**Kick-off: mobile laser cleaning station**

Firms that refurbish large drums, moulds and steel fabrications want to strip rust and paint without grit or solvents. We will build them a six-axis laser cleaning robot with its scanning head, on a movable outrigger stand. Plan for 200 a year.

What it must do:

- Carry 60 kg at the tool face, head included, and reach 2,033 mm from the base axis to the wrist centre, with no blind sector round the base.
- Turn base, shoulder and elbow at 90°/s or more between passes, and return to a taught point within 0.2 mm.
- Clean a line at least 70 mm wide with a 1.5 kW, 1,064 nm laser, which arrives by fibre with a QBH connector.
- Present an ISO 9409-1-100-6-M8 tool face, because customers fit their own tools too.
- Stand within a 2 m square. Floors are concrete and may be drilled. The emptied stand must roll through a 1.1 m doorway.
- Weigh no more than 1,000 kg complete, for one-tonne shop cranes.
- Work indoors at 5 to 40 °C in paint dust. The operator must be able to change the laser window with the head on the arm.
- Meet ISO 10218-1. Base, shoulder and elbow need mechanical stops that arrest the loaded arm at full speed.

Supply is 400 V three-phase. Controller, laser source and chiller are separate bought cabinets.

Factory cost should stay under €45,000 without those cabinets.

We have our own machining, grinding, sheet-metal, welding and paint shops. Outside suppliers offer moulding, forging, extrusion, printing, all the common casting processes, gear cutting, heat treatment, circuit boards and cable sets, and we buy drives and optics from catalogues.

**Design reasoning**

**Holding 60 kg at full stretch**

I start with the geometry, because it sets every torque. The shoulder axis stands 350 mm out from the base axis, the link arm is 850 mm long, and the forearm runs 820 mm along and 145 mm up. Stretched out, that is 350 + 850 + √(820² + 145²) = 2,033 mm to the wrist centre.

The tool face lies 170 mm further on, so 60 kg hangs 1.85 m from the shoulder: 60 × 9.81 × 1.85 = 1.1 kN·m. With estimated masses for link arm, forearm and wrist, the shoulder holds about 3.0 kN·m and the elbow about 0.9.

A balancing cylinder could carry part of the shoulder's load. It adds cost and bulk, and the shoulder still needs a large drive to accelerate. The base needs a similar drive anyway, so I use one motor and one reducer size for both and omit the balancer. The motor gives 27 N·m at stall. Through 162:1 at about 80% efficiency that is 3.5 kN·m, against the 3.0 needed. At 3,000 rpm the same ratio would give 111°/s; I rate the shoulder at 102.

The elbow gets a 16 N·m motor and a 141:1 reducer rated at 1.6 kN·m. All three reducers are cycloidal units with their own main bearings, so the castings at these joints need no bearing seats. The brakes hold too: 43 × 162 = 7.0 kN·m at the shoulder.

Base, column and link arm are ductile iron. Taken as a plain box 224 × 167 mm with 11 mm walls, the link arm's slimmest part sees about 17 MPa at the 8.7 kN·m peak, so stiffness and a pourable wall decide, not strength. Forearm and wrist are A356 aluminium, because their weight hangs on both shoulder and elbow.

At 200 a year and this cost aim, I choose sand casting for all of them. Permanent moulds this large, with cores, would spread their price over too few arms, and welded links would need long seams and stress relief before boring. Sand casting asks for 2° of draft, 3 mm of stock on machined faces and core prints big enough to carry the cores.

**Three motors that must stay out of the wrist**

Wrist motors at the wrist would be simple, but three of them weigh 15 kg. At 1.68 m from the shoulder they would take 250 N·m, half the margin I have, and their cables would have to survive ±350° of roll. I put them behind the elbow, where they partly balance the forearm, and send the motion forward through three nested shafts: a 38 mm tube, a 26 mm tube and a 15 mm bar. No wire enters the wrist.

Roll is driven by a belt, the outer tube and an 80:1 reducer. Bend uses a belt, the middle tube, a mitre pair, a second belt and an 81:1 reducer. The flange is driven directly by the bar, then through two mitre pairs and a belt to 51:1. All three motors are the same 1 kW, 3.5 N·m type. Rated torques are 235, 230 and 122 N·m, so a 60 kg load may sit about 0.2 m off the flange axis or 0.2 m in front of the tool face.

Play before a reducer hardly matters. The 0.2 mm of backlash in a 60 mm mitre pair becomes 0.2 / 30 / 81 × 170 = 0.014 mm at the tool face.

The mitre gears have straight teeth, milled in 42CrMo4 that is already hardened and tempered, so no quench distorts them. The price is noise at 10 m/s and flanks without a hard case, which I estimate at 360 MPa rated and 570 at peak.

One bearing sits in an aluminium pulley with 0.01 mm of grip on 42 mm. Aluminium outgrows steel by about 0.0005 mm per degree there, so the grip is gone some 20 °C above room temperature. That is the top of the specified range, before running heat is added. A circlip holds the bearing lengthwise but can't keep its outer ring from creeping round. The 55, 68 and 115 mm bearing seats in the aluminium forearm and wrist have the same grip and lose it sooner, the largest after about 8 degrees. All these fits must be reworked for running temperature before release.

**A full turn, and then a stop**

With no blind sector, the base must turn past 360°; I give it ±185°. A fixed stop would block that, so a pin on the column pushes a sliding dog along a rod, up to 50 mm either side of its middle, before it meets anything solid. Then a soft steel tube folds: 44 kN over 51 mm is 2.2 kJ, and friction should bring it to 2.6, against an estimated 2.3 from the stretched arm. The tube is renewed after a crash. Shoulder and elbow have polyurethane buffers of 1.1 and 0.53 kJ, against estimates of 1.0 and 0.5. That is too little in hand on estimated masses, and while the shoulder's buffer gives 34 mm at a radius of 191 mm, gravity adds up to 3.0 × 34 / 191 = 0.5 kJ, which is too much for it. So the controller holds all three joints to a safety-rated cap of 100°/s. That leaves about 1.4, 1.5 and 0.4 kJ to absorb, gravity included. Release still needs broader shoulder buffers of 2 kJ. At 68 mm wide they already fill the gap between column and link arm, so they must grow outward, from 45 to 45 × 2 / 1.1 = 82 mm. The strength of horn and lugs under the higher force, and their clearance as the arm swings, have still to be worked out.

**A stand that rolls but must not tip**

The feet stand on a 1,471 mm square. The station's budgeted 811 kg resists 811 × 9.81 × 0.735 = 5.8 kN·m, less than the shoulder's 8.7 kN·m peak. Ballast would need a total of 8,700 / (9.81 × 0.735) = 1,207 kg, over the limit. So each foot takes two M10 floor anchors, and unanchored the arm may only creep. The anchors' pull when the shoulder meets its buffer, at 70 kN × 0.191 m = 13.4 kN·m and more with the broader buffers, has yet to be calculated. Until all eight anchors are confirmed fitted, the controller allows only hand mode, with the enabling switch held and a safety-rated limit of 5°/s on base, shoulder and elbow. The shoulder's 1.0 kJ at 102°/s then shrinks to 1,000 × (5 / 102)² = 2.4 J, enough to lift 811 kg by 0.3 mm. A sudden stop at full stretch without anchors is still to be tested. Standing still isn't shown to be safe there either: with two neighbouring outriggers swung 18° off the load's side, the lever falls to 0.595 m and the resistance to 4.7 kN·m. Against it stand the shoulder's 3.0 plus the weight of arm, load and shoulder drive times 0.35 m, a balance to be settled with weighed masses before release.

The frame is sawn box section and laser-cut plate, welded, which needs no tooling. Each outrigger turns on a 25 mm pin and is clamped 75 mm from it by an M16 nut. The base drive's peak puts 8,700 / (4 × 1.04) = 2.1 kN sideways on each foot, or 1,160 N·m at the pivot. The nut at 250 N·m gives about 78 kN, so the bare faces of block and deck need a friction of 0.2 to hold that. The folding stop tube asks for more: 2.6 / 0.051 = 51 kN at 278 mm is 14.2 kN·m, which needs 0.32. This is to be tested. Plain steel may give no more than 0.2, so both faces are grit-blasted and masked from paint.

The castors carry the empty stand only. The arm is craned off first, by three M16 eye-bolt threads in the column.

**A line of light in a dusty room**

The robot supplies one direction of travel, so the head needs only one moving mirror, not two. It swings ±4.5°, the beam ±9°, and behind a 254 mm lens that draws 254 × 0.314 = 80 mm. The collimator is a catalogue unit for 2 kW.

Tubes enclose the beam from lid to scanner block and from lens to window. Purge air blows across the window and also bleeds into the housing. The scanner card closes the laser's interlock only while the mirror sweeps.

**Cables, assembly and service**

Motor and data cables plug in at the rear of the base, loop inside the drum to follow its turn, and climb the column. Those for elbow and wrist follow the link arm in conduit and reach the rear motors through a bush in the forearm.

Assembly runs from the floor up: stand, base with reducer, column, link arm, forearm. The wrist is built on a bench and slides on to splines that float 3 mm each way, so it comes off later with the rear drive in place. The rear motors, junction box, drum cover and head follow. A 5 mm pin through paired bushes zeroes each axis.

**Verdicts**

- Payload: met on rated torque at the wrist within the load distances above, but not yet shown at the shoulder. With the load 0.2 m in front of the tool face it holds 3.0 + 0.12 = 3.1 of 3.5 kN·m, on estimated link masses, while the pieces exceed the mass budget by 65 kg. The arm's parts must be weighed and this sum redone.
- Reach and full turn: met, 2,033 mm and ±185°.
- Speed: met at the controller's cap of 100°/s. The drives are rated for 128, 102 and 128°/s in short moves.
- Return within 0.2 mm: to be tested.
- Line width: met, 80 mm.
- Laser power: not met until a dress pack guides the fibre to the head, and then to be tested. The collimator has the QBH socket and is rated for 2 kW, but mirrors, lens and window must still prove themselves at 1.5 kW.
- Tool face: six M8 on a 100 mm circle and the 63 mm pilot match the standard. The pin hole doesn't yet: it is drawn 7.97 mm and must become 8 H7. The head's locating pin stands 22 mm proud and must be pulled for tools with a shallower hole.
- Footprint: met, 1.61 m over straight outriggers and 1.81 m with all swung to their 18° working limit.
- Doorway: met at about 0.92 m, with the outriggers folded to 130°. Folded to their stops, a foot blocks the neighbouring castor's swivel, and a strap would pull them there. So each ear of the deck has a second hole, where the outrigger's own M16 knob and nut lock it at 130°. All four fold the same way round.
- Mass: the budget is 811 kg, but the pieces add up to nearer 876. Both meet 1,000 kg; to be weighed.
- Temperature and dust: to be tested.
- Window change: met, from outside after removing the nozzle and one ring.
- Stops and ISO 10218-1: not met at the shoulder until it has the broader buffers; the rest to be tested. Margins at base and elbow are thin without the 100°/s cap, and the folding tube needs a crush test.
- Supply: met, all six servomotors are 400 V types.
- Cost: not costed. Suppliers' prices and shop hours must be added up against the €45,000 before release. Sand castings, shared motors and reducers, and the welded stand serve it.

One gap remains at the head. The head's fibre, water, air and signal lines have no guides yet. The forearm has four M8 holes for a dress pack, which must be fitted, with wrist limits to suit, before the station works. How far the fibre may bend and twist sets those limits, and has still to be worked out. The model still has the 1.1 kJ shoulder buffers, with their horn and lugs, and it lacks the dress pack and its wrist limits.

design.py (build123d, millimetres) builds the pieces and their assembly, and ends with product, the parts list, where each made piece names the folder of its shop programs. Its other words: bodies: what moves as one, the first standing still; joins: how the copies of a body hold; joints: a tree, each at 0 in the pose drawn; stops: copies that meet at the end of a range; couples: gears, screws, belts and cables; followers: pushed along until they touch; order: each copy with the way it comes from, and how far; show: about six seconds of the product at work; stands: false if it is held, hung or bolted down; mounted: what a wall, door or bench holds; pushed: stays until it is moved on; yearly: how many are made in a year; spec: the ratings, loads, sizes and flows of such a product; drives: what moves each axis; tools: tool points with their payload; harnesses: wires and cables with their ends, holds and runs, cut to length. Part 1 of 5:

FILE: design.py
"""Six-axis laser cleaning robot, 60 kg payload and 2,033 mm reach, with its scanning head, on an outrigger stand."""

import math
from bisect import bisect
from functools import cache
from itertools import accumulate
from typing import NamedTuple

from build123d import *


# In each link's frame x points forward, y to the robot's left and z up.
ORIGIN, CENTRE, CUT = Location(), ((0, 0),), Mode.SUBTRACT
FLIP = Rot(180, 0, 0)
WAYS = {"up": ((1, 0, 0), (0, 0, 1)), "down": ((1, 0, 0), (0, 0, -1)), "left": ((1, 0, 0), (0, 1, 0)),
        "right": ((1, 0, 0), (0, -1, 0)), "front": ((0, 1, 0), (1, 0, 0)), "rear": ((0, -1, 0), (-1, 0, 0))}
PITCH = {3: 0.5, 4: 0.7, 5: 0.8, 6: 1, 8: 1.25, 10: 1.5, 12: 1.75, 16: 2, 20: 2.5}
CLEARANCE = {3: 3.4, 4: 4.5, 5: 5.5, 6: 6.6, 8: 9, 10: 11, 12: 13.5, 16: 17.5, 20: 22}
HEAD = {3: 5.5, 4: 7, 5: 8.5, 6: 10, 8: 13, 10: 16, 12: 18, 16: 24, 20: 30}
COUNTERBORE = {3: 6.5, 4: 8, 5: 10, 6: 11, 8: 15, 10: 18, 12: 20, 16: 26, 20: 33}


def facing(way, x=0, y=0, z=0):
    """A mounting face: its z axis points out of the metal."""
    return Plane((x, y, z), *WAYS[way]).location


def lift(z):
    return Pos(0, 0, z)


def spin(angle):
    return Rot(0, 0, angle)


def polar(radius, angle, about=(0, 0)):
    return about[0] + radius * math.cos(math.radians(angle)), about[1] + radius * math.sin(math.radians(angle))


def ring(diameter, count, first=None):
    first = 180 / count if first is None else first
    return tuple(polar(diameter / 2, first + 360 * k / count) for k in range(count))


def grid(dx, dy):
    return tuple(dict.fromkeys((x * dx / 2, y * dy / 2) for x, y in ((1, 1), (-1, 1), (-1, -1), (1, -1))))


class Bolts(NamedTuple):
    """A pattern of screws: the thread starts at z = 0 of a mounting face, the heads bear at z = grip."""
    name: str
    size: int
    length: int
    grip: float
    spots: tuple = CENTRE
    standard: str = "ISO4762"

    @property
    def thread_depth(self):
        return self.length - self.grip + 2 * PITCH[self.size]

    @property
    def drill_depth(self):
        return self.thread_depth + 2 * PITCH[self.size]

    def on(self, *faces):
        return [face * Pos(x, y, self.grip) * make_screw(self.size, self.length, self.standard) for face in faces for x, y in self.spots]

    def set(self, *places):
        return [f"{self.name}-{(place - 1) * len(self.spots) + k + 1}" for place in places or (1,) for k in range(len(self.spots))]


class Motor(NamedTuple):
    square: int
    corners: int
    flange: int
    length: int
    pilot: int
    pilot_length: int
    shaft: int
    shaft_length: int
    key: int
    socket: int
    bolts: Bolts


class Reducer(NamedTuple):
    """The case's flange lies on z = 0 and its pilot below; case and carrier each run from one z to another."""
    flange: int
    pilot: int
    case: tuple
    carrier_d: int
    carrier: tuple
    hollow: int
    case_bolts: Bolts
    output_bolts: Bolts
    dowel: tuple


class Buffer(NamedTuple):
    """A stop buffer, round or a block so wide; its axis lies at a radius from the joint's, and so far to the robot's right."""
    d: int
    h: int
    fixing: Bolts
    radius: int
    side: int
    wide: int = 0


class Spline(NamedTuple):
    """Involute and side-fitting, with a gear's teeth."""
    module: float
    teeth: int

    def diameter(self, modules):
        return (self.teeth + modules) * self.module

    @property
    def bore(self):
        return math.ceil(self.diameter(-2))

    @property
    def neck(self):
        return self.diameter(-3)


class Shaft(NamedTuple):
    """It runs along the forearm from rear to front; seats are (diameter, length), one keyed at x = key and one splined."""
    stock: int
    hollow: int
    rear: int
    front: int
    rear_seat: tuple
    front_seat: tuple
    key: int
    spline: Spline


# ---- Axes
DECK_TOP = 215
SHOULDER = (350, 815)
LINK_LENGTH, ELBOW_OFFSET, FOREARM_LENGTH, FLANGE_REACH = 850, 145, 820, 170
POSE = {"A1": 0, "A2": -84, "A3": 142, "A4": -32, "A5": -62, "A6": 16}
LIMITS = {"A1": (-185, 185), "A2": (-135, 35), "A3": (-120, 158), "A4": (-350, 350), "A5": (-119, 119), "A6": (-350, 350)}
STOCK, DRAFT = 3, 2  # machining stock and draft of castings
LEAD_IN, PLAY, PRESS = 0.5, 0.04, 0.01  # chamfer and clearance of pilots; grip of bearing rings
RAMP, RAMP_ANGLE = 3, 20  # lead-in of a bore that an O-ring enters
# Threads for DIN 580 eye bolts, which are fitted only to lift: three on the column for the folded arm, four on the base frame, one on the link arm
ARM_EYE, CASTING_EYE = Bolts("Lifting eye", 16, 27, 0), Bolts("Lifting eye", 12, 21, 0)

# ---- Stand
FRAME_SIDE, BEAM_W, BEAM_H, BEAM_WALL = 560, 60, 100, 5
DECK_SIDE, DECK_T, DECK_HOLE, FORK_T, FORK_W = 580, 20, 240, 15, 100
BEAM_Z = DECK_TOP - DECK_T - BEAM_H / 2
FORK_Z = BEAM_Z - BEAM_H / 2 - FORK_T
CORNERS = (45, 135, 225, 315)
FORK_ROOT, CASTOR_AT, EYE_AT, PIVOT_AT, LOCK_AT, FOOT_AT = 310, 345, 430, 485, 560, 1040  # along each diagonal
LOCK_R, LOCK_SWING, LOCK_THREAD, LOCK_DEPTH, LOCK_WASHER = LOCK_AT - PIVOT_AT, 18, 16, 28, (17, 40, 6)
LEG_SWING, LEG_POSE = 136.2, (0, 0, LOCK_SWING, 0)  # the castors carry only the empty stand: the arm is craned off, and the outriggers fold
# Folded to 130 degrees, an outrigger is locked by its own knob in a second hole of the deck. Deck and pivot blocks are grit-blasted and unpainted where they are clamped
FOLD_LOCK = polar(LOCK_R, 130, (PIVOT_AT, 0))
# A welded fork's gap is 100 +-1.3; shims under the block, 1.5 to 4.1 thick, are chosen to leave 0.2 of play
PIVOT_D, PIVOT_BLOCK, PIVOT_HEIGHT, PIVOT_STEP, PIVOT_SHIM = 25, 60, BEAM_H - 3, 108, (25.1, 35, 2.8)
PIVOT_GRIP = DECK_T + BEAM_H + FORK_T
LEG_W, LEG_H, LEG_WALL, LEG_SLOPE, LEG_SLOPE_RUN = 60, 100, 8, 22, 125
FOOT_BLOCK, FOOT_BLOCK_H = (40, 60), 60
KNOB_REACH = DECK_T + LOCK_DEPTH
LEG_FROM, LEG_TO = 120, FOOT_AT - PIVOT_AT - FOOT_BLOCK[0] / 2
BUMPER_AT = 440
FOOT_D, FOOT_H, FOOT_SOCKET, FOOT_ROOF = 135, 22, 32, 10  # a foot is clamped between its screw's head and a nut
JACK_D, JACK_LENGTH, JACK_SQUARE, JACK_HEAD_D, JACK_HEAD_H = 20, 190, 14, 30, 8
# For work each foot is bolted down by two M10 anchors of the site, which take the peak torques of A1 and A2 and emergency stops
ANCHOR_HOLES, ANCHOR_SPOT_D, ANCHOR_GRIP = ring(100, 2), 22, 9

# ---- Motors and reducers
MAIN_MOTOR_SCREWS = Bolts("Main motor screw", 12, 35, 16, ring(215, 4))  # IEC 60072 flange FF215
WRIST_MOTOR_SCREWS = Bolts("Wrist motor screw", 8, 20, 9, ring(115, 4))  # IEC 60072 flange FF115
MAIN_MOTOR = Motor(190, 250, 16, 270, 180, 4, 32, 58, 10, 28, MAIN_MOTOR_SCREWS)
ELBOW_MOTOR = MAIN_MOTOR._replace(length=240)
WRIST_MOTOR = Motor(100, 132, 9, 142, 95, 3, 14, 30, 5, 21, WRIST_MOTOR_SCREWS)
MAIN_REDUCER = Reducer(295, 250, (-40, 70), 222, (-38, 85), 48, Bolts("Main case screw", 12, 50, 30, ring(273, 16)), Bolts("Main output screw", 16, 50, 25, ring(150, 12)), (0, 75))
ELBOW_REDUCER = Reducer(238, 200, (-30, 60), 176, (-28, 74), 48, Bolts("A3 case screw", 10, 45, 24, ring(219, 12)), Bolts("A3 output screw", 12, 40, 22, ring(130, 12)), (0, 65))
A4_REDUCER = Reducer(186, 146, (-12, 70), 124, (-10, 77), 50,
                     Bolts("Wrist mount screw", 8, 80, 64, tuple(polar(83, side + a) for side in (60, 240) for a in (-21, -7, 7, 21))),
                     Bolts("A4 output screw", 8, 80, 64, ring(98, 8)), (0, 49))
A5_REDUCER = Reducer(133, 110, (-26, 6), 94, (-30, 8), 26, Bolts("A5 case screw", 6, 16, 6, ring(122, 12)),
                     Bolts("A5 output screw", 8, 45, 30, tuple(polar(38, side * a) for side in (1, -1) for a in range(52, 153, 25))), (-38, 0))
A6_REDUCER = Reducer(124, 100, (-40, 16), 84, (-38, 21), 32, Bolts("A6 case screw", 5, 20, 10, ring(112, 12)), Bolts("A6 output screw", 8, 20, 7, ring(46, 6)), (0, 36))
OUTPUT_DOWEL_D, OUTPUT_DOWEL_LENGTH = 6, 12  # clocks each link on its reducer
DOWEL_SLOT_LENGTH, DOWEL_SLOT_DEPTH = 7, OUTPUT_DOWEL_LENGTH / 2 + 1
SQUEEZE, REDUCER_CORD, MOTOR_CORD = 0.8, 3, 2  # O-rings are pressed to 0.8 of their cord
OUTPUT_RING_R, A1_RING_R = 46.5, 96.5  # the output screws of A1 stand in its oil, so its ring lies outside them
GAUGE_BUSH = (5, 8, 8)  # DIN 179; in the mastering pose the two bushes of an axis are in line, and a 5 mm pin gauge enters both
MASTERING = {"A2": -90, "A3": 90, "A6": 30}  # the other axes at 0
MOTOR_GROOVE = (MAIN_MOTOR.pilot + 2.6 * MOTOR_CORD, SQUEEZE * MOTOR_CORD)
A4_FLANGE_T, WRIST_HOUSING_D, WRIST_HOUSING_LENGTH = 14, 188, 60

# ---- Base
BASE_SIDE, BASE_CORNER, BASE_H, BASE_FLOOR, BASE_RIM = 552, 150, 45, 22, 70
A1_SEAT = facing("up", z=415)
TOWER_R, TOWER_WALL = 150, 14
BASE_SCREWS = Bolts("Base screw", 20, 45, 25.5, tuple(polar(292, corner + a) for corner in CORNERS for a in (-6, 6)))
BASE_DOWELS, DOWEL_D, DOWEL_SEAT = ring(580, 4), 8, 7.97
DRUM_R, DRUM_T, DRUM_FROM, DRUM_TO, DRUM_SPAN = 260, 2, 47, 485, 152
DRUM_SCREW_ANGLES, DRUM_SCREW_ZS = (-64, 0, 64), (DRUM_FROM + 12, DRUM_TO - 45)
DRUM_SCREW = Bolts("Drum screw", 6, 8, DRUM_T, standard="ISO7380")
PANEL_X, PANEL_T, PANEL_W, PANEL_CREST, PANEL_PAD_TOP, PANEL_PAD_T = -232, 20, 256, 148, 140, 30
HOOP_T, HOOP_H = 6, 24
HOOP_SPAN = 2 * math.degrees(math.acos(PANEL_X / DRUM_R))
PANEL_FACE = facing("rear", PANEL_X)
# Two fitted dowels place the panel, which carries the stop and the gauge bush of A1; in a crash each takes 130 kN, less than half its shear strength
PANEL_SCREWS = Bolts("Panel screw", 16, 45, PANEL_T, tuple((side * y, z) for y, z in ((18, 74), (52, 74), (60, 124)) for side in (-1, 1)))
PANEL_DOWELS, PANEL_DOWEL_D, PANEL_DOWEL_LENGTH = ((-86, 74), (86, 74)), 20, 45
PANEL_DOWEL_SEAT, PANEL_DOWEL_HOLE = PANEL_DOWEL_D - 3 * PRESS, PANEL_DOWEL_D + PLAY / 2
EARTH_WASHER_T, EARTH_LUG_T = 0.7, 1
EARTH_SCREW, EARTH_SEAT = Bolts("Earth screw", 6, 12, EARTH_WASHER_T + EARTH_LUG_T), Pos(104, 160) * FLIP
SHEET_T = 2
BOX, GASKET_T, GASKET_GAP = (220, 230, 96), 3, 2  # junction box and board box; foam seals are pressed from 3 to 2
JUNCTION_Z, PANEL_WINDOW = 218, (100, 150)
JUNCTION_FACE = PANEL_FACE * Pos(0, JUNCTION_Z, PANEL_T)
JUNCTION_SCREWS = Bolts("Junction box screw", 6, 12, SHEET_T, grid(188, 194), "ISO7380")
POWER_SOCKET_AT, POWER_CUTOUT, DATA_SOCKET_AT, DATA_SOCKET_D = (-45, -35), (36, 86), (50, -35), 16
BOX_EARTH_SCREW = Bolts("Box earth screw", 6, 12, SHEET_T, ((50, 50),), "ISO7380")
EARTH_BAR, EARTH_WAYS, EARTH_PITCH, EARTH_BAR_SEAT = (10, 130, 12), 12, 8, JUNCTION_FACE * Pos(-92, 0)
EARTH_BAR_SCREWS = Bolts("Earth bar screw", 5, 25, EARTH_BAR[2], grid(0, 116))
POWER_SOCKET_SCREWS = Bolts("Socket screw", 4, 12, 5, grid(32, 103))  # size 16B bulkhead housing
# Trailing stop of A1: the column's pin pushes a dog along a rod until one of its two crash buffers meets a guide
# A buffer is a soft steel tube, renewed after a crash. It bears the drive's 31 kN; at 44 kN it folds, over 51 mm, and with the dog's friction takes 2.6 kJ.
# The stretched arm with 60 kg and the rotor bring 2.3 kJ at 128 deg/s.
STOP_R, STOP_PIN_D, STOP_PIN_LENGTH, STOP_ROD_D, STOP_TRAVEL = 278, 24, 40, 30, 50
DOG_SIDE, DOG_LENGTH, DOG_SPIGOT, DOG_FINGER = 50, 32, 4, (20, 14)
CRASH_D, CRASH_WALL, CRASH_LENGTH, CRASH_SEAT, CRASH_HOLE_D = 42, 2, 74, 38.5, 10
GUIDE_GAP, GUIDE_T, GUIDE_ROOT, STOP_GUIDE_Z = DOG_LENGTH + 2 * (STOP_TRAVEL + CRASH_LENGTH), 20, 90, 449
STOP_ROD_LENGTH = GUIDE_GAP + 2 * GUIDE_T
STOP_SCREW = Bolts("Stop rod screw", 12, 25, 3)

# ---- Column
A1_OUTPUT = facing("down", z=A1_SEAT.position.Z + MAIN_REDUCER.carrier[1])
A1_MOTOR_SEAT = facing("up", z=560)
SKIRT_R, SKIRT_Z, CEILING = 303, 490, 496
BARREL_R, MOUTH_R, MOUTH_Y = 168, 143, 200
A2_SEAT = facing("right", SHOULDER[0], -45, SHOULDER[1])
A2_MOTOR_SEAT = facing("left", SHOULDER[0], 70, SHOULDER[1])
MOTOR_SPOT_D = 252
COLUMN_EARTH = A1_MOTOR_SEAT * Pos(-45, -107) * spin(180)
COLUMN_FRAME, COLUMN_WALL = facing("right", SHOULDER[0], 0, SHOULDER[1]) * spin(40), 20
# Rows along the lean from the shoulder: (along, below, above, left, right, fullness, parting)
COLUMN_ROWS = ((-540, -130, 0, -180, 40, 4, 0), (-460, -175, 112, -192, 40, 4, 0), (-370, -195, 198, -200, 40, 4.5, 0), (-280, -188, 226, -200, 40, 5, 0),
               (-190, -176, 226, -198, 40, 5, 0), (-90, -172, 204, -194, 40, 5, 0), (10, -158, 158, -184, 40, 5, 0))
COLUMN_FOOT_ROWS = ((500, -115, 272, -258, 30, 2.3, 0), (520, -80, 262, -228, 30, 2.5, 0), (545, -55, 258, -208, 30, 2.8, 0), (580, -35, 258, -192, 30, 3, 0), (625, -10, 258, -172, 30, 3, 0))
WELL_FRONT, WELL_LEFT = 160, 158
# End stops of A2 and A3: just past each limit a polyurethane buffer is squeezed between a cast horn and a lug of the link arm, at most to half its height.
# With 60 kg and the rotor, A2 brings 1.0 kJ at top speed, for 70 kN and 100 MPa in its horn; A3 brings 0.5 kJ, for 47 kN and 50 MPa.
OVERRUN, BUFFER_SCREW = 1.5, Bolts("Buffer screw", 10, 25, 10)
A2_BUFFER, A3_BUFFER = Buffer(45, 68, BUFFER_SCREW, 191, 84, 68), Buffer(50, 45, Bolts("Buffer stud", 10, 15, 0), 163, 119)
A2_STOP_FACES, A2_HORN_FROM, A2_HORN_TOP = (128, 166), 171, 118  # the first face is that of a buffer on the horn
A3_STOP_FACES, A3_HORN_FROM, A3_HORN_TOP = (-48, -28), 134, 140
A2_GAUGE_ANGLE, A3_GAUGE_ANGLE, HORN_HOLE = 158, -38, 72
LIFT_RIB_X, LIFT_RIB, LIFT_SPOT_D = -144, (64, 60, 500), 38
DECK_EYES = tuple(facing("up", LIFT_RIB_X, y, 538) for y in (-222, 222))
RISER, RISER_WALL, RISER_PAD_T = (80, 180, 40), 4, 16
RISER_SEAT = facing("up", -200, 70, 558)
RISER_SCREWS = Bolts("Riser screw", 8, 55, RISER[2] + SHEET_T, grid(28, 110))
RDC_SHIFT = -22
RDC_FLOOR = RISER_SEAT * Pos(RDC_SHIFT, 0, RISER[2])
RDC_SCREWS = Bolts("Board box screw", 6, 12, SHEET_T, ((94, 99), (-94, 99), (94, -70), (-94, -70)), "ISO7380")
RDC_BOARD, RDC_BOARD_Y, BOARD_T, STANDOFF_H = (196, 120), 10, 1.6, 16
RDC_BOARD_SCREWS = Bolts("Resolver board screw", 3, 8, BOARD_T, grid(186, 110) + grid(0, 110))
GLAND_XS, GLAND_Z, GLAND_D = tuple(26 * k for k in range(-3, 4)), 68, 12

# ---- Harness fittings
CONDUIT_D, BUNDLE_D, CLAMP_H = 39, 32, 30
CLAMP_SCREWS = Bolts("Clamp screw", 6, 12, 6, grid(40, 0))
LOOP_R, LOOP_FOOT, LOOP_HEAD, CABLE_HOLE_ANGLE, CABLE_HOLE_D = 188, 230, 293, 250, 76
BRACKET_T, BRACKET_W, BRACKET_FOOT, BRACKET_H, BRACKET_EYE = 6, 60, 48, 175, 140
BRACKET_SCREWS = Bolts("Bracket screw", 8, 16, BRACKET_T, ((CLAMP_H, -18), (CLAMP_H, 18)))
BASE_CLAMP = Pos(*polar(LOOP_R, LOOP_FOOT), BASE_FLOOR + 4) * spin(LOOP_FOOT + 90)
HANGER_SEAT = spin(LOOP_HEAD) * Pos(LOOP_R + CLAMP_H, 0, CEILING + 2) * Rot(0, 180, 0)
MAST_SEAT = Pos(-64, -220, 509) * spin(-90)
BUSH_D, BUSH_BORE, BUSH_SCREWS = 46, 26, Bolts("Bush screw", 6, 16, 6, grid(60, 0))
TIE_MOUNT_H, TIE_POST, TIE_SPOT_D, TIE_SCREW = 10, 50, 32, Bolts("Tie mount screw", 6, 12, 3, standard="ISO7380")
COLUMN_TIES = tuple(facing("left", x, 195, z) * spin(-45) for x, z in ((42, 675), (15, 702)))
EDGE_GUARD = (CABLE_HOLE_D - 6, CABLE_HOLE_D + 0.6, 30)

# ---- Link arm; its z runs to the robot's right
LINK_SEAT, LINK_PARTING, LINK_OUTSIDE, LINK_WALL = 130, 235, 322, 11
LINK_ROWS = ((20, -156, 156, 105, 308, 3.2, 235), (190, -146, 146, 125, 314, 3, 235), (360, -128, 128, 146, 316, 2.8, 235),
             (540, -114, 114, 152, 316, 2.8, 235), (690, -112, 112, 146, 313, 2.8, 235), (835, -120, 120, 135, 306, 3, 235))
LINK_HUBS = ((0, 166, 49, MAIN_REDUCER), (LINK_LENGTH, 132, 98, ELBOW_REDUCER))  # place, radius, where its skirt begins, reducer
LINK_WINDOW, LINK_COVER_D = 180, 210
*LINK_CLAMPS, LINK_EARTH = LINK_PADS = tuple(facing("right", x, -LINK_OUTSIDE) for x in (290, 440, 540))
LINK_COVER_SCREWS = Bolts("Link cover screw", 5, 10, SHEET_T, ring(194, 4), "ISO7380")
LINK_BOSS, LINK_BOSS_D = facing("left", 620, -143, 20), 26
TOOLING_D = 8

# ---- Forearm
A3_SEAT = facing("right", 0, ELBOW_REDUCER.carrier[1] - LINK_SEAT, -ELBOW_OFFSET)
A3_MOTOR_SEAT = facing("left", 0, 35, -ELBOW_OFFSET) * spin(-45)
FOREARM_EARTH, ELBOW_POST = (A3_MOTOR_SEAT * Pos(x, 112) for x in (-20, 25))
ELBOW_R, ELBOW_RIGHT, FOREARM_WALL = 138, WRIST_HOUSING_D / 2, 12
NOSE = facing("front", 420)
TAIL = facing("rear", -204)
FOREARM_ROWS = ((-190, -60, 62, -60, 60, 2.2, 0), (-130, -80, 78, -80, 76, 2.2, 0), (0, -88, 82, -92, 80, 2.2, 0), (200, -94, 85, -90, 84, 2.2, 0),
                (330, -92, 87, -88, 87, 2.1, 0), (405, -88, 88, -88, 88, 2, 0))
GUSSET = ((262, -52, 44), (0, -70, 50), (62, -240, 66))
GUSSET_WINDOW = ((146, -114, 8), (236, -114, 6), (190, -165, 14), (146, -150, 10))
BUSH_AXIS = facing("right", 212, 0, -76)
BUSH_SEAT = BUSH_AXIS * lift(78)
PLUG_SEAT, PLUG_D = facing("left", -182, 164, -48), 30
LOAD_PADS = tuple(facing("up", x, 0, z) for x, z in ((-150, 88), (185, 100)))
LOAD_HOLES = Bolts("Load screw", 8, 12, 0, grid(0, 50))
TAIL_POST, POST_BOSS_D = Pos(-150, 0, -155) * Rot(-135, 0, 0) * lift(69), 16
PULLEY_TEETH, PULLEY_D, PULLEY_W, PULLEY_FLANGE = 24, 59.75, 16, 66  # HTD 8M
GROOVE_R, GROOVE_DEPTH, GROOVE_FLANK, GROOVE_TIP = 2.68, 3.53, 11, 0.87  # ISO 13050 H8M, 22 to 27 teeth
GROOVE_AT, BELT_W, BELT_T = PULLEY_D / 2 - GROOVE_DEPTH + GROOVE_R, 15, 2.2
A4_BELT_SPAN, A5_BELT_SPAN, A5_BELT_ANGLE = 160, 116, 206
WRIST_MOTOR_SPOTS = {"A4": (0, -A4_BELT_SPAN), "A5": polar(A5_BELT_SPAN, A5_BELT_ANGLE), "A6": (0, 0)}
WRIST_MOTOR_STEPS = {"A4": 14, "A5": 36, "A6": 68}
WRIST_MOTOR_FACES = {"A4": WRIST_MOTOR.square + 8, "A5": WRIST_MOTOR.square + 4, "A6": WRIST_MOTOR.square + 4}  # that of A4 runs out over the rim
BELT_TAKE_UP = {"A4": 2, "A5": 2, "A6": 0}  # a belt is tensioned by shifting its motor in the seat and the screw holes
A3_MOTOR_TURN, WRIST_MOTOR_TURNS = 90, {"A4": 90, "A5": 90, "A6": 0}
TAIL_R, TAIL_ROOM_R, MOTOR_PULLEY_GAP = 70, 50, 20
TAIL_SCREWS = Bolts("Belt housing screw", 6, 20, 7, ((0, 60), (60, 0), (60, -80), (60, -160), (0, -220), (-70, -176), (-130, -114), (-100, 17)))
BULKHEAD = facing("rear", -166)
RETAINER_BORE, RETAINER_D, RETAINER_SCREWS = 50, 74, Bolts("Retainer screw", 4, 12, SHEET_T, ring(65, 3))

# ---- Wrist
BEARINGS = {"6902": (15, 28, 7), "6905": (25, 42, 9), "6907": (35, 55, 10), "6008": (40, 68, 15), "6818": (90, 115, 13)}
SMALL_SEAT, TAIL_SEAT, NECK_SEAT, TRUNNION_SEAT = (BEARINGS[code][1] - PRESS for code in ("6902", "6907", "6008", "6818"))
NECK = facing("rear", NOSE.position.X + A4_REDUCER.carrier[1] - FOREARM_LENGTH)
A5_CROSS, A6_CROSS = -243, -139
# Each wrist belt is 2 longer than its two pulleys ask; an idler on an eccentric hub takes up 0.9 to 3.4
TENSIONER_SPOTS, TENSIONER_THROW, TENSIONER_HUB = {"right": (-95, 15), "left": (-70, 11.8)}, 5, 30
TENSIONER_SCREW = Bolts("Tensioner screw", 8, 35, 18, ((-TENSIONER_THROW, 0),), "ISO7380")
NECK_ROWS = ((NECK.position.X - STOCK - 2, -74, 74, -74, 74, 2, 0), (-260, -78, 78, -73, 73, 2.2, 0), (-190, -80, 80, -72, 72, 2.6, 0),
             (-120, -81, 81, -74, 74, 3.2, 0), (-55, -81, 81, -70, 70, 3.2, 0))
CHEEK_R, CHEEK_END_R, CHEEK_IN, CHEEK_OUT, THROAT, THROAT_ANGLE = 78, 58, 65, 86, -76, 58
THROAT_BORE, THROAT_CAP_SUNK, THROAT_CAP_T = 25, 14, 4
A5_BUFFER, A5_BUFFER_AT = (76, 28, 4), 62
A5_BUFFER_SCREWS = Bolts("A5 buffer screw", 5, 16, 6, grid(60, 0), "ISO7380")
COVER_H, COVER_WALL, SCALLOP_W = 31, 5, 10
A5_COVER_SCREWS = Bolts("Long cover screw", 4, 16, 8, (*(polar(72.5, a) for a in (-45, 45)), *((x, side * z) for x, z in ((-60, 65), (-180, 55), (A5_CROSS - 38, 38)) for side in (-1, 1))))
A6_COVER_SCREWS = Bolts("Short cover screw", 4, 16, 8, (*(polar(70, a) for a in (-45, 45)), *((x, side * z) for x, z in ((-60, 60), (A6_CROSS - 38, 38)) for side in (-1, 1))))
CARTRIDGE_AT, CARTRIDGE_D, CARTRIDGE_FROM, CARTRIDGE_TO, CARTRIDGE_LIP = 63, 66, 38, 83, 96  # from the bevel's apex
SHIM_T = 0.5  # nominal; each mitre gear's shim is chosen for backlash and tooth contact
CARTRIDGE_FACE, SHAFT_SEAL = CARTRIDGE_AT - SHIM_T, (18, 24, 4)
CARTRIDGE_SCREWS = Bolts("Cartridge screw", 5, 25, 15 + SHIM_T, ring(78, 4))
A5_SEAT = facing("right", y=-75)
CAP_SEAT = facing("left", A5_CROSS, 74)
CAP_D, CAP_BORE, CAP_SPOT_D = 76, 50, 86
CAP_GROOVE = (CAP_BORE + 2.6 * MOTOR_CORD, SQUEEZE * MOTOR_CORD)
CAP_SCREWS = Bolts("Gear room cap screw", 4, 12, 4, ring(64, 3))
SWING_R, SWING_NOSE_R = 68, 62
A6_SEAT = facing("front", 128)
MODULE, BEVEL_TEETH, BEVEL_FRONT, BEVEL_BACK, BACKLASH = 2.5, 24, 22, 34, 0.2
TUBE_BEVEL_SEAT, TUBE_BEVEL_END, SHAFT_BEVEL_END = 36, 63, 48
PULLEY_AT, PINION_END, PINION_KEY, PINION_JOURNAL = 88, 103.5, 94, 15
PINION_NOSE = PINION_JOURNAL - 0.02
END_SCREW = Bolts("Shaft end screw", 6, 12, SHEET_T, standard="ISO7380")
KEY_W, KEY_LENGTH = 5, 14
KEY_SUNK, KEY_H, LOW_KEY_SUNK, LOW_KEY_H = 3, 5, 1.9, 3  # DIN 6885-1 and the low form, DIN 6885-3
# Each shaft is located at its keyed end, the tubes in the forearm's tail and the A6 shaft in the wrist.
# Its splined end is greased and floats 3 each way, so the wrist slides off with the rear drive in place.
END_FLOAT, SPLINE_PLAY, SPLINE_NECK = 3, 0.04, 12
A4_SPLINE, A5_SPLINE, A6_SPLINE = Spline(0.8, 44), Spline(0.6, 40), Spline(0.5, 25)
A4_TUBE = Shaft(38, 29, -188, 434, (35, 32), (A4_SPLINE.diameter(2), 42), -177, A4_SPLINE)
A5_TUBE = Shaft(26, 18, -220, FOREARM_LENGTH + A5_CROSS - BEVEL_FRONT - BEARINGS["6902"][2] - END_FLOAT, (25, 31), (A5_SPLINE.diameter(2), 43), -210, A5_SPLINE)
A6_SHAFT = Shaft(15, 0, -239, FOREARM_LENGTH + THROAT - THROAT_CAP_SUNK - 1, (A6_SPLINE.diameter(2), 30), (15, 0), 644, A6_SPLINE)
A6_RELIEF_D, CIRCLIP, CIRCLIP_GROOVE = 14.5, (14.3, 19, 1), 1.1  # DIN 471 for a 15 shaft
BORE_CIRCLIP, BORE_CIRCLIP_GROOVE, BORE_CIRCLIP_GAP = (36.3, 44.5, 1.75), 1.85, 12  # DIN 472 for a 42 bore
A4_COLLAR_D, A4_COLLAR_H = 50, 3  # on the A4 pulley, for the circlip behind the A5 tube's bearing
INNER_RING_SHOULDER, A6_INPUT_STEP = 19, 2  # what is clamped against a 6902 bears on its inner ring only
BEARING_SEAT = 22  # from the rear end of each tube
COUPLING_FROM, COUPLING_LENGTH, COUPLING_D = -222, 46, 30
TOOL_D, TOOL_T, TOOL_PILOT, TOOL_DOWEL = 125, 24, 63, (0, 50)  # ISO 9409-1-100-6-M8
TOOL_SCREWS = Bolts("Tool screw", 8, 45, 25, ring(100, 6, 0))

# ---- Cleaning head
ADAPTER_T, ADAPTER_SPIGOT = 10, 40
HEAD_DEPTH, HEAD_WIDTH, HEAD_CHAMFER, HEAD_TOP, HEAD_BOTTOM, HEAD_SKIN = 206, 258, 36, 68, -345, 1.5
BACK_T, LID_T, SOLE_T = 15, 10, 28
BACK_W = HEAD_WIDTH - 2 * HEAD_CHAMFER
HEAD_AXIS = ADAPTER_T + HEAD_DEPTH / 2
EDGE_SPOTS = tuple((BACK_T / 2 - HEAD_DEPTH / 2, y) for y in (-80, -50, 50, 80))
HEAD_PLATE_SCREWS = Bolts("Head plate screw", 6, 25, LID_T, EDGE_SPOTS)
HEAD_BEND_R = 20
SEAM_GAP, SEAM_STRIP_W = 0.6, 30
HEAD_COVER_SCREWS = Bolts("Head cover screw", 4, 10, HEAD_SKIN, grid(90, 0), "ISO7380")
NOZZLE = [(76, 0), (93, 0), (93, 3), (24, 68), (20, 68), (20, 64)]
SCAN_ANGLE, NOZZLE_SLOT = 4.5, (78, 20)  # behind the 254 mm lens the mirror draws a line 80 long
NOZZLE_SCREWS = Bolts("Nozzle screw", 4, 10, 3, ring(172, 4))
SCAN_Z, BEAM_OFFSET, BEAM_BORE = -150, 50, 30
BLOCK_X, BLOCK_W, BLOCK_H = (BACK_T - HEAD_DEPTH / 2, 76), 96, 64
BLOCK_SCREWS = Bolts("Scanner block screw", 6, 20, 8, grid(70, 44))
GALVO_D, GALVO_SCREWS = 40, Bolts("Galvanometer screw", 4, 12, 5, ring(56, 4))
MIRROR_D, OPTIC_FLANGE, GALVO_PLUG = BEAM_BORE, 64, facing("right", 0, -26, 44)
LENS_THREAD, LENS_RING_D, LENS_RING_H = 85, 112, 16  # M85x1 scan lens thread
LENS_RING_SCREWS = Bolts("Lens ring screw", 4, 20, 11, ring(100, 4))
WINDOW_D, WINDOW_T, WINDOW_CLEAR, WINDOW_RING_D = 80, 3, 70, 104
WINDOW_CORD = 2
WINDOW_SEAT = WINDOW_T + SQUEEZE * WINDOW_CORD
WINDOW_SCREWS = Bolts("Window ring screw", 4, 12, 4, ring(92, 4))
LENS_D, LENS_LENGTH, LENS_TUBE_WALL, LENS_TUBE_SUNK = 106, 62, 3, 2
COLLIMATOR_SCREWS = Bolts("Collimator screw", 5, 16, 8, grid(56, 84))
SCAN_BOARD, SCAN_BOARD_Z, CARD_SPACER = (130, 70), -285, 6
SCAN_BOARD_SCREWS = Bolts("Scanner card screw", 3, 16, CARD_SPACER + BOARD_T, grid(120, 60))
HEAD_SOCKET_AT, AIR_INLET_AT, AIR_JET_AT = (-55, -85), (20, 85), (0, -84)
AIR_WAY_D, AIR_SLIT, BLEED_D = 9, (24, 0.5), 2  # the slit blows across the window; the bleed keeps the housing above the outside pressure


# ======== Sketches and features

def outline(points):
    """A face through (x, y) or (x, y, corner radius)."""
    face = Face(Wire.make_polygon([p[:2] for p in points]))
    for x, y, radius in (p for p in points if len(p) > 2):
        face = face.fillet_2d(radius, [face.vertices().sort_by_distance((x, y, 0))[0]])
    return face if face.normal_at().Z > 0 else -face


def hull(*circles):
    """The face inside a band round circles (x, y, radius), given anticlockwise."""
    def normal(a, b):
        return math.degrees(math.atan2(b[1] - a[1], b[0] - a[0]) - math.acos((a[2] - b[2]) / math.dist(a[:2], b[:2])))
    edges = []
    for before, this, after in zip(circles[-1:] + circles[:-1], circles, circles[1:] + circles[:1]):
        start, end = normal(before, this), normal(this, after)
        edges.append(Edge.make_three_point_arc(*(polar(this[2], a, this) for a in (start, start + (end - start) % 360 / 2, end))))
        edges.append(Edge.make_line(polar(this[2], end, this), polar(after[2], end, after)))
    return Face(Wire(edges))


def rectangle(width, height, radius=0):
    return outline([(x, y, radius) if radius else (x, y) for x, y in grid(width, height)])


def slot(length, width):
    return hull(((width - length) / 2, 0, width / 2), ((length - width) / 2, 0, width / 2))


def hexagon(flats):
    return outline(ring(flats / math.cos(math.pi / 6), 6, 0))


def prism(face, z0, z1, on=ORIGIN, taper=0, mode=Mode.ADD):
    """Extrudes a sketch from z0 to z1 over a face; with a taper it narrows toward z1."""
    if taper:
        drafted = Solid.extrude_taper(face, (0, 0, abs(z1 - z0)), taper)
        add(on * lift(z0) * (drafted if z1 > z0 else drafted.mirror(Plane.XY)), mode=mode)
    else:
        extrude(on * lift(min(z0, z1)) * face, abs(z1 - z0), dir=on.z_axis.direction, mode=mode)


def turned(points, on=ORIGIN, mode=Mode.ADD):
    """Revolves (radius, z) points about the z axis of a face."""
    revolve(on * Plane.XZ.location * outline(points), on.z_axis, mode=mode)


def rod(diameter, z0, z1, on=ORIGIN, spots=CENTRE, mode=Mode.ADD):
    with Locations([on * Pos(x, y, (z0 + z1) / 2) for x, y in spots]):
        Cylinder(diameter / 2, abs(z1 - z0), mode=mode)


def bore(diameter, z0, z1, on=ORIGIN, spots=CENTRE):
    rod(diameter, z0, z1, on, spots, CUT)


def seat(diameter, depth, on=ORIGIN, ramp=False):
    """A fitting bore below a face, with its lead-in."""
    r = diameter / 2
    long, wide = (RAMP, RAMP * math.tan(math.radians(RAMP_ANGLE))) if ramp else (LEAD_IN, LEAD_IN)
    turned([(0, -depth), (r, -depth), (r, -long), (r + wide, 0), (0, 0)], on, CUT)


def tapped(bolts, on=ORIGIN, through=0):
    if through:
        return bore(bolts.size, -through, 0, on, bolts.spots)
    bore(bolts.size, -bolts.thread_depth, 0, on, bolts.spots)
    bore(bolts.size - PITCH[bolts.size], -bolts.drill_depth, -bolts.thread_depth, on, bolts.spots)


def cleared(bolts, on=ORIGIN, sunk=0):
    """Clearance holes, and counterbores that reach so far above the heads' seat."""
    bore(CLEARANCE[bolts.size], 0, bolts.grip, on, bolts.spots)
    if sunk:
        bore(COUNTERBORE[bolts.size], bolts.grip, bolts.grip + sunk, on, bolts.spots)


def dowel_slot_floor(reducer, on):
    x, y = reducer.dowel
    return on * Pos(x, y, -DOWEL_SLOT_DEPTH) * spin(math.degrees(math.atan2(y, x)))


def dowel_slot(reducer, on):
    """In a link's face that lies on a reducer's carrier. It points at the axis: the pilot centres the link, and the dowel only clocks it."""
    prism(slot(DOWEL_SLOT_LENGTH, OUTPUT_DOWEL_D), 0, DOWEL_SLOT_DEPTH, dowel_slot_floor(reducer, on), mode=CUT)


def gauge_holes(faces, depth=GAUGE_BUSH[2] + 1):
    for face in faces:
        bore(GAUGE_BUSH[1], -depth, 2, face)


def buffer_seat(buffer, angle, way, lean):
    """On a drafted flank; the buffer's free end stands at the angle and looks the given way round."""
    return spin(angle) * facing("left" if way > 0 else "right", buffer.radius, -way * buffer.h, buffer.side) * Rot(way * lean * DRAFT, 0, 0)


def stop_flank(buffer, angle, inner, offset=0):
    """The inner and outer corner of a horn's or lug's flank, which lies so far beside a radius."""
    return [(*polar(offset, angle + 90, polar(r, angle)), 4) for r in (inner, buffer.radius + buffer.d / 2 + 5)]


def at_parting(face, level, parting):
    """A sketch at one level of a casting, as it has grown at the parting."""
    return Face(face.outer_wire().offset_2d(abs(parting - level) * math.tan(math.radians(DRAFT))))


def spline_points(spline, hub=False):
    """Round a splined shaft, or the hole in its hub, with a tooth of the shaft on +x."""
    pressure, flank = math.radians(20), []
    for modules in (-2.5, -1, 0, 1, 2.5):
        roll = math.acos(min(spline.diameter(0) * math.cos(pressure) / spline.diameter(modules), 1))
        half = (math.pi * spline.module / 2 - SPLINE_PLAY * (not hub)) / spline.diameter(0) + math.tan(pressure) - pressure - math.tan(roll) + roll
        flank.append((spline.diameter(modules) / 2, math.degrees(half)))
    return [polar(r, 360 * k / spline.teeth + side * half) for k in range(spline.teeth) for side in (-1, 1) for r, half in flank[::-side]]


def keyseat(diameter, z, sunk=KEY_SUNK):
    prism(spin(90) * slot(KEY_LENGTH, KEY_W), -sunk, 1, facing("front", diameter / 2, 0, z), mode=CUT)


def keyway_top(diameter):
    """From the axis to the roof of a hub's keyway; tubes carry low keys."""
    return diameter / 2 + (2.3 if diameter < 20 else 1.2)


def keyway(diameter, z0, z1):
    prism(Pos(keyway_top(diameter) / 2, 0) * rectangle(keyway_top(diameter), KEY_W), z0, z1, mode=CUT)


def set_screw_hole(z, radius):
    bore(5, 0, radius, facing("rear", z=z))


def section(x, y0, y1, z0, z1, fullness, parting):
    """A rounded outline across x whose halves lean in from the parting: 2 is an ellipse, 6 nearly square."""
    y, half, edges = (y0 + y1) / 2, (y1 - y0) / 2, []
    for high in (z1 - parting, z0 - parting):
        lean = math.tan(math.radians(DRAFT)) * abs(high)
        turns = [k * math.pi / 400 for k in range(401)]
        rise = [abs(math.sin(t)) ** (2 / fullness) if 0 < k < 400 else 0 for k, t in enumerate(turns)]
        fine = [Vector(x, y + (half - lean * r) * math.copysign(abs(math.cos(t)) ** (2 / fullness), math.cos(t)), parting + high * r) for t, r in zip(turns, rise)]
        run = [0, *accumulate((b - a).length for a, b in zip(fine, fine[1:]))]
        spots = [(bisect(run, s) - 1, s) for s in (run[-1] * k / 12 for k in range(1, 12))]
        points = [fine[0], *(fine[i] + (fine[i + 1] - fine[i]) * ((s - run[i]) / (run[i + 1] - run[i])) for i, s in spots), fine[-1]]
        ways = [Vector(0, -lean, way * high).normalized() * (run[-1] / 12) for way in (1, -1)]
        edges.append(Edge.make_spline(points, ways, parameters=list(range(13)), scale=False))
    return Wire(edges)


@cache
def lofted(rows, wall=0, count=14):
    """A smooth body along x through rows of sections; with a wall, the room inside it."""
    rows = [(x, y0 + wall, y1 - wall, z0 + wall, z1 - wall, *rest) for x, y0, y1, z0, z1, *rest in rows]
    rates = [[(v - u) / (b[0] - a[0]) for u, v in zip(a, b)] for a, b in zip(rows, rows[1:])]
    slopes = [rates[0], *([2 * p * q / (p + q) if p * q > 0 else 0 for p, q in zip(a, b)] for a, b in zip(rates, rates[1:])), rates[-1]]
    sections = []
    for i in range(count):
        x = rows[0][0] + (rows[-1][0] - rows[0][0]) * i / (count - 1)
        k = min(bisect([row[0] for row in rows], x), len(rows) - 1) - 1
        h = rows[k + 1][0] - rows[k][0]
        t = (x - rows[k][0]) / h
        sections.append(section(*((1 + 2 * t) * (1 - t) ** 2 * a + t * (1 - t) ** 2 * h * p + t * t * (3 - 2 * t) * b + t * t * (t - 1) * h * q
                                  for a, b, p, q in zip(rows[k], rows[k + 1], slopes[k], slopes[k + 1]))))
    return Solid.make_loft(sections)


def boss(face, height, edge):
    """A drafted pad on z = 0 with a rounded top edge."""
    with BuildPart() as pad:
        extrude(face, height, taper=DRAFT)
        fillet(pad.faces().sort_by(Axis.Z)[-1].edges(), edge)
    return pad.part


def channel(width, height):
    """The section of a sheet that is folded up on two sides."""
    half, t = width / 2, SHEET_T
    return outline([(-half, height), (-half, 0, 2 * t), (half, 0, 2 * t), (half, height), (half - t, height), (half - t, t, t), (t - half, t, t), (t - half, height)])


def tray(size):
    """A lid folded up from one sheet, its floor on z = 0, with relieved corners."""
    length, width, height = size
    for span, run, turn in ((length, width, 0), (width, length, 90)):
        prism(channel(span, height), 2 * SHEET_T - run / 2, run / 2 - 2 * SHEET_T, spin(turn) * facing("right"))


def shell(radius, thickness, height, span):
    """Rolled sheet, centred on +x."""
    revolve(spin(-span / 2) * Plane.XZ.location * Pos(radius + thickness / 2, height / 2) * rectangle(thickness, height), Axis.Z, span)


def radial(radius, angle, z):
    return spin(angle) * facing("front", radius, 0, z)


# ======== Bought parts

@cache
def make_screw(size, length, standard):
    with BuildPart() as screw:
        r, head = size / 2, HEAD[size] / 2
        if standard == "ISO7380":
            top = 0.55 * size
            turned([(0, -length), (r - 0.5, -length), (r, 0.5 - length), (r, 0), (0.9 * size, 0), (0.9 * size, 0.1 * size), (0.62 * size, top, 0.4 * size), (0, top)])
        else:
            top = size
            turned([(0, -length), (r - 0.5, -length), (r, 0.5 - length), (r, 0), (head, 0), (head, 0.9 * size), (head - 0.1 * size, top), (0, top)])
        prism(hexagon(0.8 * size if standard == "ISO4762" else 0.62 * size), 0.45 * top, top, mode=CUT)
    return screw.part


@cache
def make_set_screw(size, length):
    with BuildPart() as screw:
        turned([(0, -length), (size / 2 - 0.6, -length), (size / 2, 0.6 - length), (size / 2, 0), (0, 0)])
        prism(hexagon(size / 2), -0.45 * size, 0, mode=CUT)
    return screw.part


@cache
def make_nut(size, flats, height):
    with BuildPart() as nut:
        prism(hexagon(flats), 0, height)
        bore(size, 0, height)
    return nut.part


@cache
def make_sleeve(inside, outside, length):
    """Washers, spacers and standoffs."""
    with BuildPart() as sleeve:
        rod(outside, 0, length)
        bore(inside, 0, length)
    return sleeve.part


@cache
def make_dowel(diameter, length):
    with BuildPart() as dowel:
        rod(diameter, 0, length)
        chamfer(dowel.edges().filter_by(GeomType.CIRCLE), diameter / 10)
    return dowel.part


@cache
def make_key(height):
    with BuildPart() as key:
        prism(spin(90) * slot(KEY_LENGTH - 0.1, KEY_W - 0.03), 0, height)
    return key.part


@cache
def make_bearing_ring(code, outer):
    """The bore is drawn at its low limit."""
    inside, outside, width = BEARINGS[code]
    race = inside + 0.32 * (outside - inside)
    return make_sleeve(race + 0.1, outside, width) if outer else make_sleeve(inside - PRESS, race, width)


def motor_rooms(motor):
    """Where winding, brake and resolver begin and end behind the flange."""
    return tuple((round(a * motor.length), round(b * motor.length)) for a, b in ((0.14, 0.58), (0.62, 0.76), (0.86, 0.94)))


def motor_socket(motor, power):
    """The mouth of an angled socket; its plug comes out along z."""
    elbow = Pos(0, 0.48 * motor.square + 0.62 * motor.socket, motor.length - (2.2 if power else 0.9) * motor.socket)
    return elbow * Rot(0, 180 * (motor == WRIST_MOTOR), 0) * facing("front", 0.16 * motor.square)


@cache
def make_motor_stator(motor):
    side, end = motor.square, motor.length
    with BuildPart() as stator:
        prism(rectangle(side, side) & Face(Wire.make_circle(motor.corners / 2)), 0, motor.flange)
        prism(rectangle(0.96 * side, 0.96 * side), motor.flange, 0.78 * end)
        prism(rectangle(0.9 * side, 0.9 * side), 0.78 * end, 0.95 * end)
        bore(0.3 * side, motor.flange, end, spots=grid(0.88 * side, 0.88 * side))
        for turn in (0, 180, 270):
            bore(0.03 * side, motor.flange + 8, 0.78 * end, spin(turn), [(0.48 * side, 0.1 * side * k) for k in range(-2, 3)])
        turned([(0, 0.95 * end), (0.34 * side, 0.95 * end), (0.32 * side, end, 3), (0, end)])
        for head in (Pos(*spot, 0.95 * end) for spot in ring(0.81 * side, 4)):  # screws of the end cover
            rod(0.055 * side, 0, 0.03 * side, head)
            prism(hexagon(0.026 * side), 0.01 * side, 0.03 * side, head, mode=CUT)
        rod(motor.pilot - PLAY, -motor.pilot_length, 0)
        for power in (True, False):
            socket, size = motor_socket(motor, power), motor.socket if power else 21
            rod(size, -0.28 * side, 0, socket)
            prism(Pos(-0.5 * motor.socket, 0) * rectangle(motor.socket, size - 3), -0.26 * side, -0.08 * side, socket)
        bore(motor.shaft + 3.1, -motor.pilot_length, motor_rooms(motor)[2][1] + 1)
        for (z0, z1), share in zip(motor_rooms(motor), (0.56, 0.66, 0.4)):
            bore(share * side, z0, z1)
        bore(motor.bolts.size + 2, 0, motor.flange, spots=motor.bolts.spots)
    return stator.part


@cache
def make_motor_rotor(motor):
    magnets, brake, resolver = motor_rooms(motor)
    with BuildPart() as rotor:
        turned([(0, -motor.shaft_length), (motor.shaft / 2 - 0.6, -motor.shaft_length), (motor.shaft / 2 - 0.01, 0.6 - motor.shaft_length), (motor.shaft / 2 - 0.01, -4),
                (motor.shaft / 2 + 1.5, -4), (motor.shaft / 2 + 1.5, resolver[1]), (0, resolver[1])])
        rod(0.55 * motor.square, magnets[0] + 0.1, magnets[1] - 0.1)
        prism(spin(90) * slot(motor.shaft_length - 8, motor.key - 0.03), -3, 2 if motor.key == KEY_W else 3, facing("front", motor.shaft / 2, 0, -motor.shaft_length / 2 - 2))
    return rotor.part


@cache
def make_motor_brake(motor):
    z0, z1 = motor_rooms(motor)[1]
    with BuildPart() as brake:
        rod(0.66 * motor.square, z0, z1)
        bore(motor.shaft + 3.4, z0, z1)
    return brake.part


@cache
def make_motor_resolver(motor):
    z0, z1 = motor_rooms(motor)[2]
    with BuildPart() as resolver:
        rod(0.4 * motor.square, z0, z1)
        bore(motor.shaft + 3.6, z0, z1)
    return resolver.part


def reducer_races(reducer):
    """Where the two main bearings and the lip seal of a main reducer begin, and their widths."""
    return (reducer.case[0] + 5, 22), (reducer.case[1] - 38, 22), (reducer.case[1] - 12, 10)


def o_ring_place(reducer):
    return lift(-10), reducer.pilot / 2 - 1.2


@cache
def make_reducer_case(reducer):
    bolts, (z0, z1) = reducer.case_bolts, reducer.case
    with BuildPart() as case:
        rod(reducer.pilot - PLAY, z0, z1)
        chamfer(case.edges().sort_by(Axis.Z)[0], LEAD_IN)
        if reducer in (MAIN_REDUCER, ELBOW_REDUCER):
            rod(reducer.flange, 0, bolts.grip)
            for start, width in reducer_races(reducer):
                bore(reducer.carrier_d + 14, start, start + width)
            turned([(reducer.pilot / 2 + r, z) for r, z in ((-2.4, -2), (1, -2), (1, 2), (-2.4, 2))], o_ring_place(reducer)[0], CUT)
        else:
            rod(reducer.flange, 0, A4_FLANGE_T if reducer == A4_REDUCER else z1)
        bore(reducer.carrier_d + 0.1, z0, z1)
        bore(reducer.carrier_d + 8.1, -4.05, 4.05)
        cleared(bolts, sunk=10)
    return case.part


def output_face(reducer):
    return lift(reducer.carrier[0]) * FLIP if reducer == A5_REDUCER else lift(reducer.carrier[1])

@cache
def make_reducer_carrier(reducer):
    bolts, (z0, z1) = reducer.output_bolts, reducer.carrier
    with BuildPart() as carrier:
        rod(reducer.carrier_d - PLAY, z0, z1)
        chamfer(carrier.edges().filter_by(GeomType.CIRCLE), LEAD_IN)
        rod(reducer.carrier_d + 8, -4, 4)  # cycloid discs in their pin ring
        if reducer == A4_REDUCER:
            nose = A5_CROSS - TUBE_BEVEL_SEAT - BEARINGS["6008"][2] - NECK.position.X
            rod(BEARINGS["6008"][1] - PLAY, z1, z1 + nose)
            bore(BEARINGS["6008"][1] - 10, z1, z1 + nose)
            cleared(bolts, lift(z1) * FLIP, sunk=30)
        elif reducer == A5_REDUCER:
            cleared(bolts, lift(z0), sunk=10)
        else:
            tapped(bolts, lift(z1))
        if reducer in (MAIN_REDUCER, ELBOW_REDUCER):
            for start, width in reducer_races(reducer)[:2]:
                add(lift(start) * make_sleeve(reducer.carrier_d - 30, reducer.carrier_d + 1, width), mode=CUT)
            for radius in (OUTPUT_RING_R, A1_RING_R) if reducer == MAIN_REDUCER else (OUTPUT_RING_R,):
                add(lift(z1 - SQUEEZE * REDUCER_CORD) * make_sleeve(2 * radius - 5, 2 * radius + REDUCER_CORD, REDUCER_CORD), mode=CUT)
        bore(OUTPUT_DOWEL_D - 3 * PRESS, -OUTPUT_DOWEL_LENGTH / 2, 0, output_face(reducer), [reducer.dowel])
        bore(reducer.hollow, z0, z1)
        bore(reducer.hollow + 10.1, -8.05, -1.95)
    return carrier.part


def make_main_bearing(reducer):
    return make_sleeve(reducer.carrier_d - 29.9, reducer.carrier_d + 14, reducer_races(reducer)[0][1])


def make_lip_seal(reducer):
    r, width = reducer.carrier_d / 2, reducer_races(reducer)[2][1]
    with BuildPart() as seal:
        turned([(r, 2), (r + 2, 2), (r + 3, width - 2), (r + 5, width - 2), (r + 5, 0), (r + 7, 0), (r + 7, width), (r + 1.5, width)])
    return seal.part


def make_shaft_seal():
    inside, outside, width = SHAFT_SEAL
    r, rim = inside / 2 - 0.1, outside / 2 + 0.1
    with BuildPart() as seal:
        turned([(r, 0.8), (r + 0.8, 0.8), (r + 1.4, width - 1), (rim - 1, width - 1), (rim - 1, 0), (rim, 0), (rim, width), (r + 0.7, width)])
    return seal.part


def make_circlip(size=CIRCLIP, gap=2):
    """Without its lugs."""
    with BuildPart() as clip:
        add(make_sleeve(*size))
        prism(Pos(size[1] / 2, 0) * rectangle(size[1], gap), 0, size[2], mode=CUT)
    return clip.part


def make_throat_cap():
    with BuildPart() as cap:
        rod(BEARINGS["6902"][1] + 0.2, 0, THROAT_CAP_T)
        bore(BEARINGS["6902"][1] - 3, 0, THROAT_CAP_T - 1.5)
    return cap.part


@cache
def make_o_ring(radius, cord=REDUCER_CORD):
    with BuildPart() as o_ring:
        Torus(radius, cord / 2)
    return o_ring.part


@cache
def make_reducer_input(reducer, mouth, far, shaft, depth, key=KEY_W):
    """The input gear: a keyed sleeve from its mouth to its far end, on the shaft that drives it."""
    way = 1 if far > mouth else -1
    with BuildPart() as gear:
        rod(reducer.hollow - 0.1, mouth, far)
        rod(reducer.hollow + 10, -8, -2)
        bore(shaft + 0.02, mouth, mouth + way * depth)
        top = keyway_top(shaft) if key == KEY_W else shaft / 2 + 3.3
        prism(Pos(top / 2, 0) * rectangle(top, key), mouth, mouth + way * depth, mode=CUT)
        if reducer == A6_REDUCER:
            bore(22, mouth + depth, far)
            add(lift(mouth) * make_sleeve(INNER_RING_SHOULDER, reducer.hollow, A6_INPUT_STEP), mode=CUT)
    return gear.part


def make_a4_reducer_input():
    length, far = A4_TUBE.front_seat[1] - SPLINE_NECK + END_FLOAT, 60
    mouth = A4_TUBE.front + END_FLOAT - length - NOSE.position.X
    with BuildPart() as gear:
        rod(A4_REDUCER.hollow - 0.1, mouth, far)
        rod(A4_REDUCER.hollow + 10, -8, -2)
        bore(A4_TUBE.hollow + 2, mouth, far)
        seat(A4_SPLINE.bore, length, lift(mouth) * FLIP)
        prism(outline(spline_points(A4_SPLINE, True)), mouth, mouth + length, mode=CUT)
    return gear.part


def make_a5_reducer_input():
    face = -A5_SEAT.position.Y
    with BuildPart() as gear:
        rod(A5_REDUCER.hollow - 0.1, A5_REDUCER.case[0], CARTRIDGE_TO - face)
        rod(A5_REDUCER.hollow + 10, -8, -2)
        rod(PINION_NOSE, CARTRIDGE_TO - face, PINION_END - face)
        keyseat(15, PINION_KEY - face)
        tapped(END_SCREW, lift(PINION_END - face))
    return gear.part


@cache
def make_belt(span, *idlers):
    """Drawn on the pulleys' tips, without its teeth."""
    r, wheels = PULLEY_D / 2 + 0.05, ((min(span, 0), 0), (max(span, 0), 0), *idlers)
    with BuildPart() as belt:
        prism(hull(*((*spot, r + BELT_T) for spot in wheels)), 0.5, 0.5 + BELT_W)
        prism(hull(*((*spot, r) for spot in wheels)), 0, PULLEY_W, mode=CUT)
    return belt.part


def groove_side(offset=0):
    """Where the floor's arc, the flank and the tip's arc end on one side of the groove on +x; with an offset, so far off the metal."""
    rim, flank, across = PULLEY_D / 2, math.radians(GROOVE_FLANK), GROOVE_FLANK + 90
    tip_angle = GROOVE_FLANK + math.degrees(math.asin((GROOVE_R + GROOVE_TIP - GROOVE_AT * math.sin(flank)) / (rim - GROOVE_TIP)))
    return polar(GROOVE_R - offset, across, (GROOVE_AT, 0)), polar(-GROOVE_TIP - offset, across, polar(rim - GROOVE_TIP, tip_angle)), polar(rim + offset, tip_angle)


def belt_grooves():
    left, right = ([Vector(x, side * y) for x, y in (*groove_side(), groove_side(1)[2])] for side in (1, -1))
    edges = [Edge.make_three_point_arc(left[0], (GROOVE_AT - GROOVE_R, 0), right[0]), Edge.make_line(left[3], right[3])]
    for floor, flank, tip, air in (left, right):
        edges += [Edge.make_line(floor, flank), Edge.make_tangent_arc(flank, flank - floor, tip), Edge.make_line(tip, air)]
    extrude([spin(360 * k / PULLEY_TEETH) * Face(Wire(edges)) for k in range(PULLEY_TEETH)], PULLEY_W, dir=(0, 0, 1), mode=CUT)


def make_tensioner_hub():
    """A key in its socket turns it about its screw, which then clamps it."""
    top = TENSIONER_SCREW.grip
    with BuildPart() as hub:
        rod(TENSIONER_HUB, 0, top)
        rod(TENSIONER_HUB + 8, top - PULLEY_W + 3, top - 3)  # its ball bearing
        cleared(TENSIONER_SCREW)
        prism(Pos(TENSIONER_HUB / 4 + 1, 0) * hexagon(6), top - 6, top, mode=CUT)
    return hub.part


def make_tensioner_wheel():
    with BuildPart() as wheel:
        rod(PULLEY_D, 0, PULLEY_W)
        bore(TENSIONER_HUB + 0.1, 0, PULLEY_W)
        bore(TENSIONER_HUB + 8.1, 2.95, PULLEY_W - 2.95)
        belt_grooves()
    return wheel.part


def make_block_buffer(size):
    with BuildPart() as buffer:
        prism(rectangle(size.d, size.wide, 4), 0, size.h)
        chamfer(buffer.faces().sort_by(Axis.Z)[-1].edges(), 2)
        cleared(size.fixing, sunk=size.h)
    return buffer.part


def make_buffer(size):
    r, stud, length = size.d / 2, size.fixing.size / 2, size.fixing.length
    with BuildPart() as buffer:
        turned([(0, -length), (stud - LEAD_IN, -length), (stud, LEAD_IN - length), (stud, 0), (r, 0), (r, size.h, 4), (0, size.h)])
    return buffer.part


def make_earth_bar():
    width, length, height = EARTH_BAR
    ways = [(0, EARTH_PITCH * (k - (EARTH_WAYS - 1) / 2)) for k in range(EARTH_WAYS)]
    with BuildPart() as bar:
        prism(rectangle(width, length), 0, height)
        bore(4.5, -width, width, facing("front", z=height / 2) * spin(90), ways)
        rod(6, height, height + 3, spots=ways)
        prism(rectangle(1, length), height + 1.5, height + 3, mode=CUT)
        cleared(EARTH_BAR_SCREWS)
    return bar.part


def make_castor():
    wheel = 50
    with BuildPart() as castor:
        rod(12, 0, FORK_T - 1)
        rod(62, -10, 0)
        prism(outline([(-26, -10), (26, -10), (26, -44, 10), (0, -44, 10)]), -11, 11, facing("right"))
        for side in ("left", "right"):
            turned([(0, 11), (8, 11), (8, 13), (wheel / 2, 13, 4), (wheel / 2, 47, 4), (0, 47)], facing(side, 14, 0, -37))
    return castor.part


def make_bumper():
    with BuildPart() as bumper:
        turned([(0, -45), (24, -45, 6), (25, 0), (4, 0), (4, 12), (0, 12)])
    return bumper.part


def make_eye_bolt():
    with BuildPart() as eye:
        turned([(0, -DECK_T), (6, -DECK_T), (6, 0), (15, 0), (13, 9), (0, 9)])
        with Locations(facing("right", z=27)):
            Torus(21, 5.5)
    return eye.part


def make_lock_knob():
    with BuildPart() as knob:
        shank = LOCK_THREAD / 2
        turned([(0, -KNOB_REACH), (shank - 1, -KNOB_REACH), (shank, 1 - KNOB_REACH), (shank, 44), (11, 44), (12, 52), (22, 56), (22, 66, 4), (0, 68)])
        bore(14, 50, 70, spots=ring(50, 7))
    return knob.part


def make_conduit_clamp(diameter):
    with BuildPart() as clamp:
        prism(rectangle(54, 26, 6), 0, CLAMP_SCREWS.grip)
        prism(hull((0, CLAMP_H, diameter / 2 + 4), (0, 13, 11)), -11, 11, facing("front"))
        bore(diameter, -11, 11, facing("front", z=CLAMP_H))
        cleared(CLAMP_SCREWS)
    return clamp.part
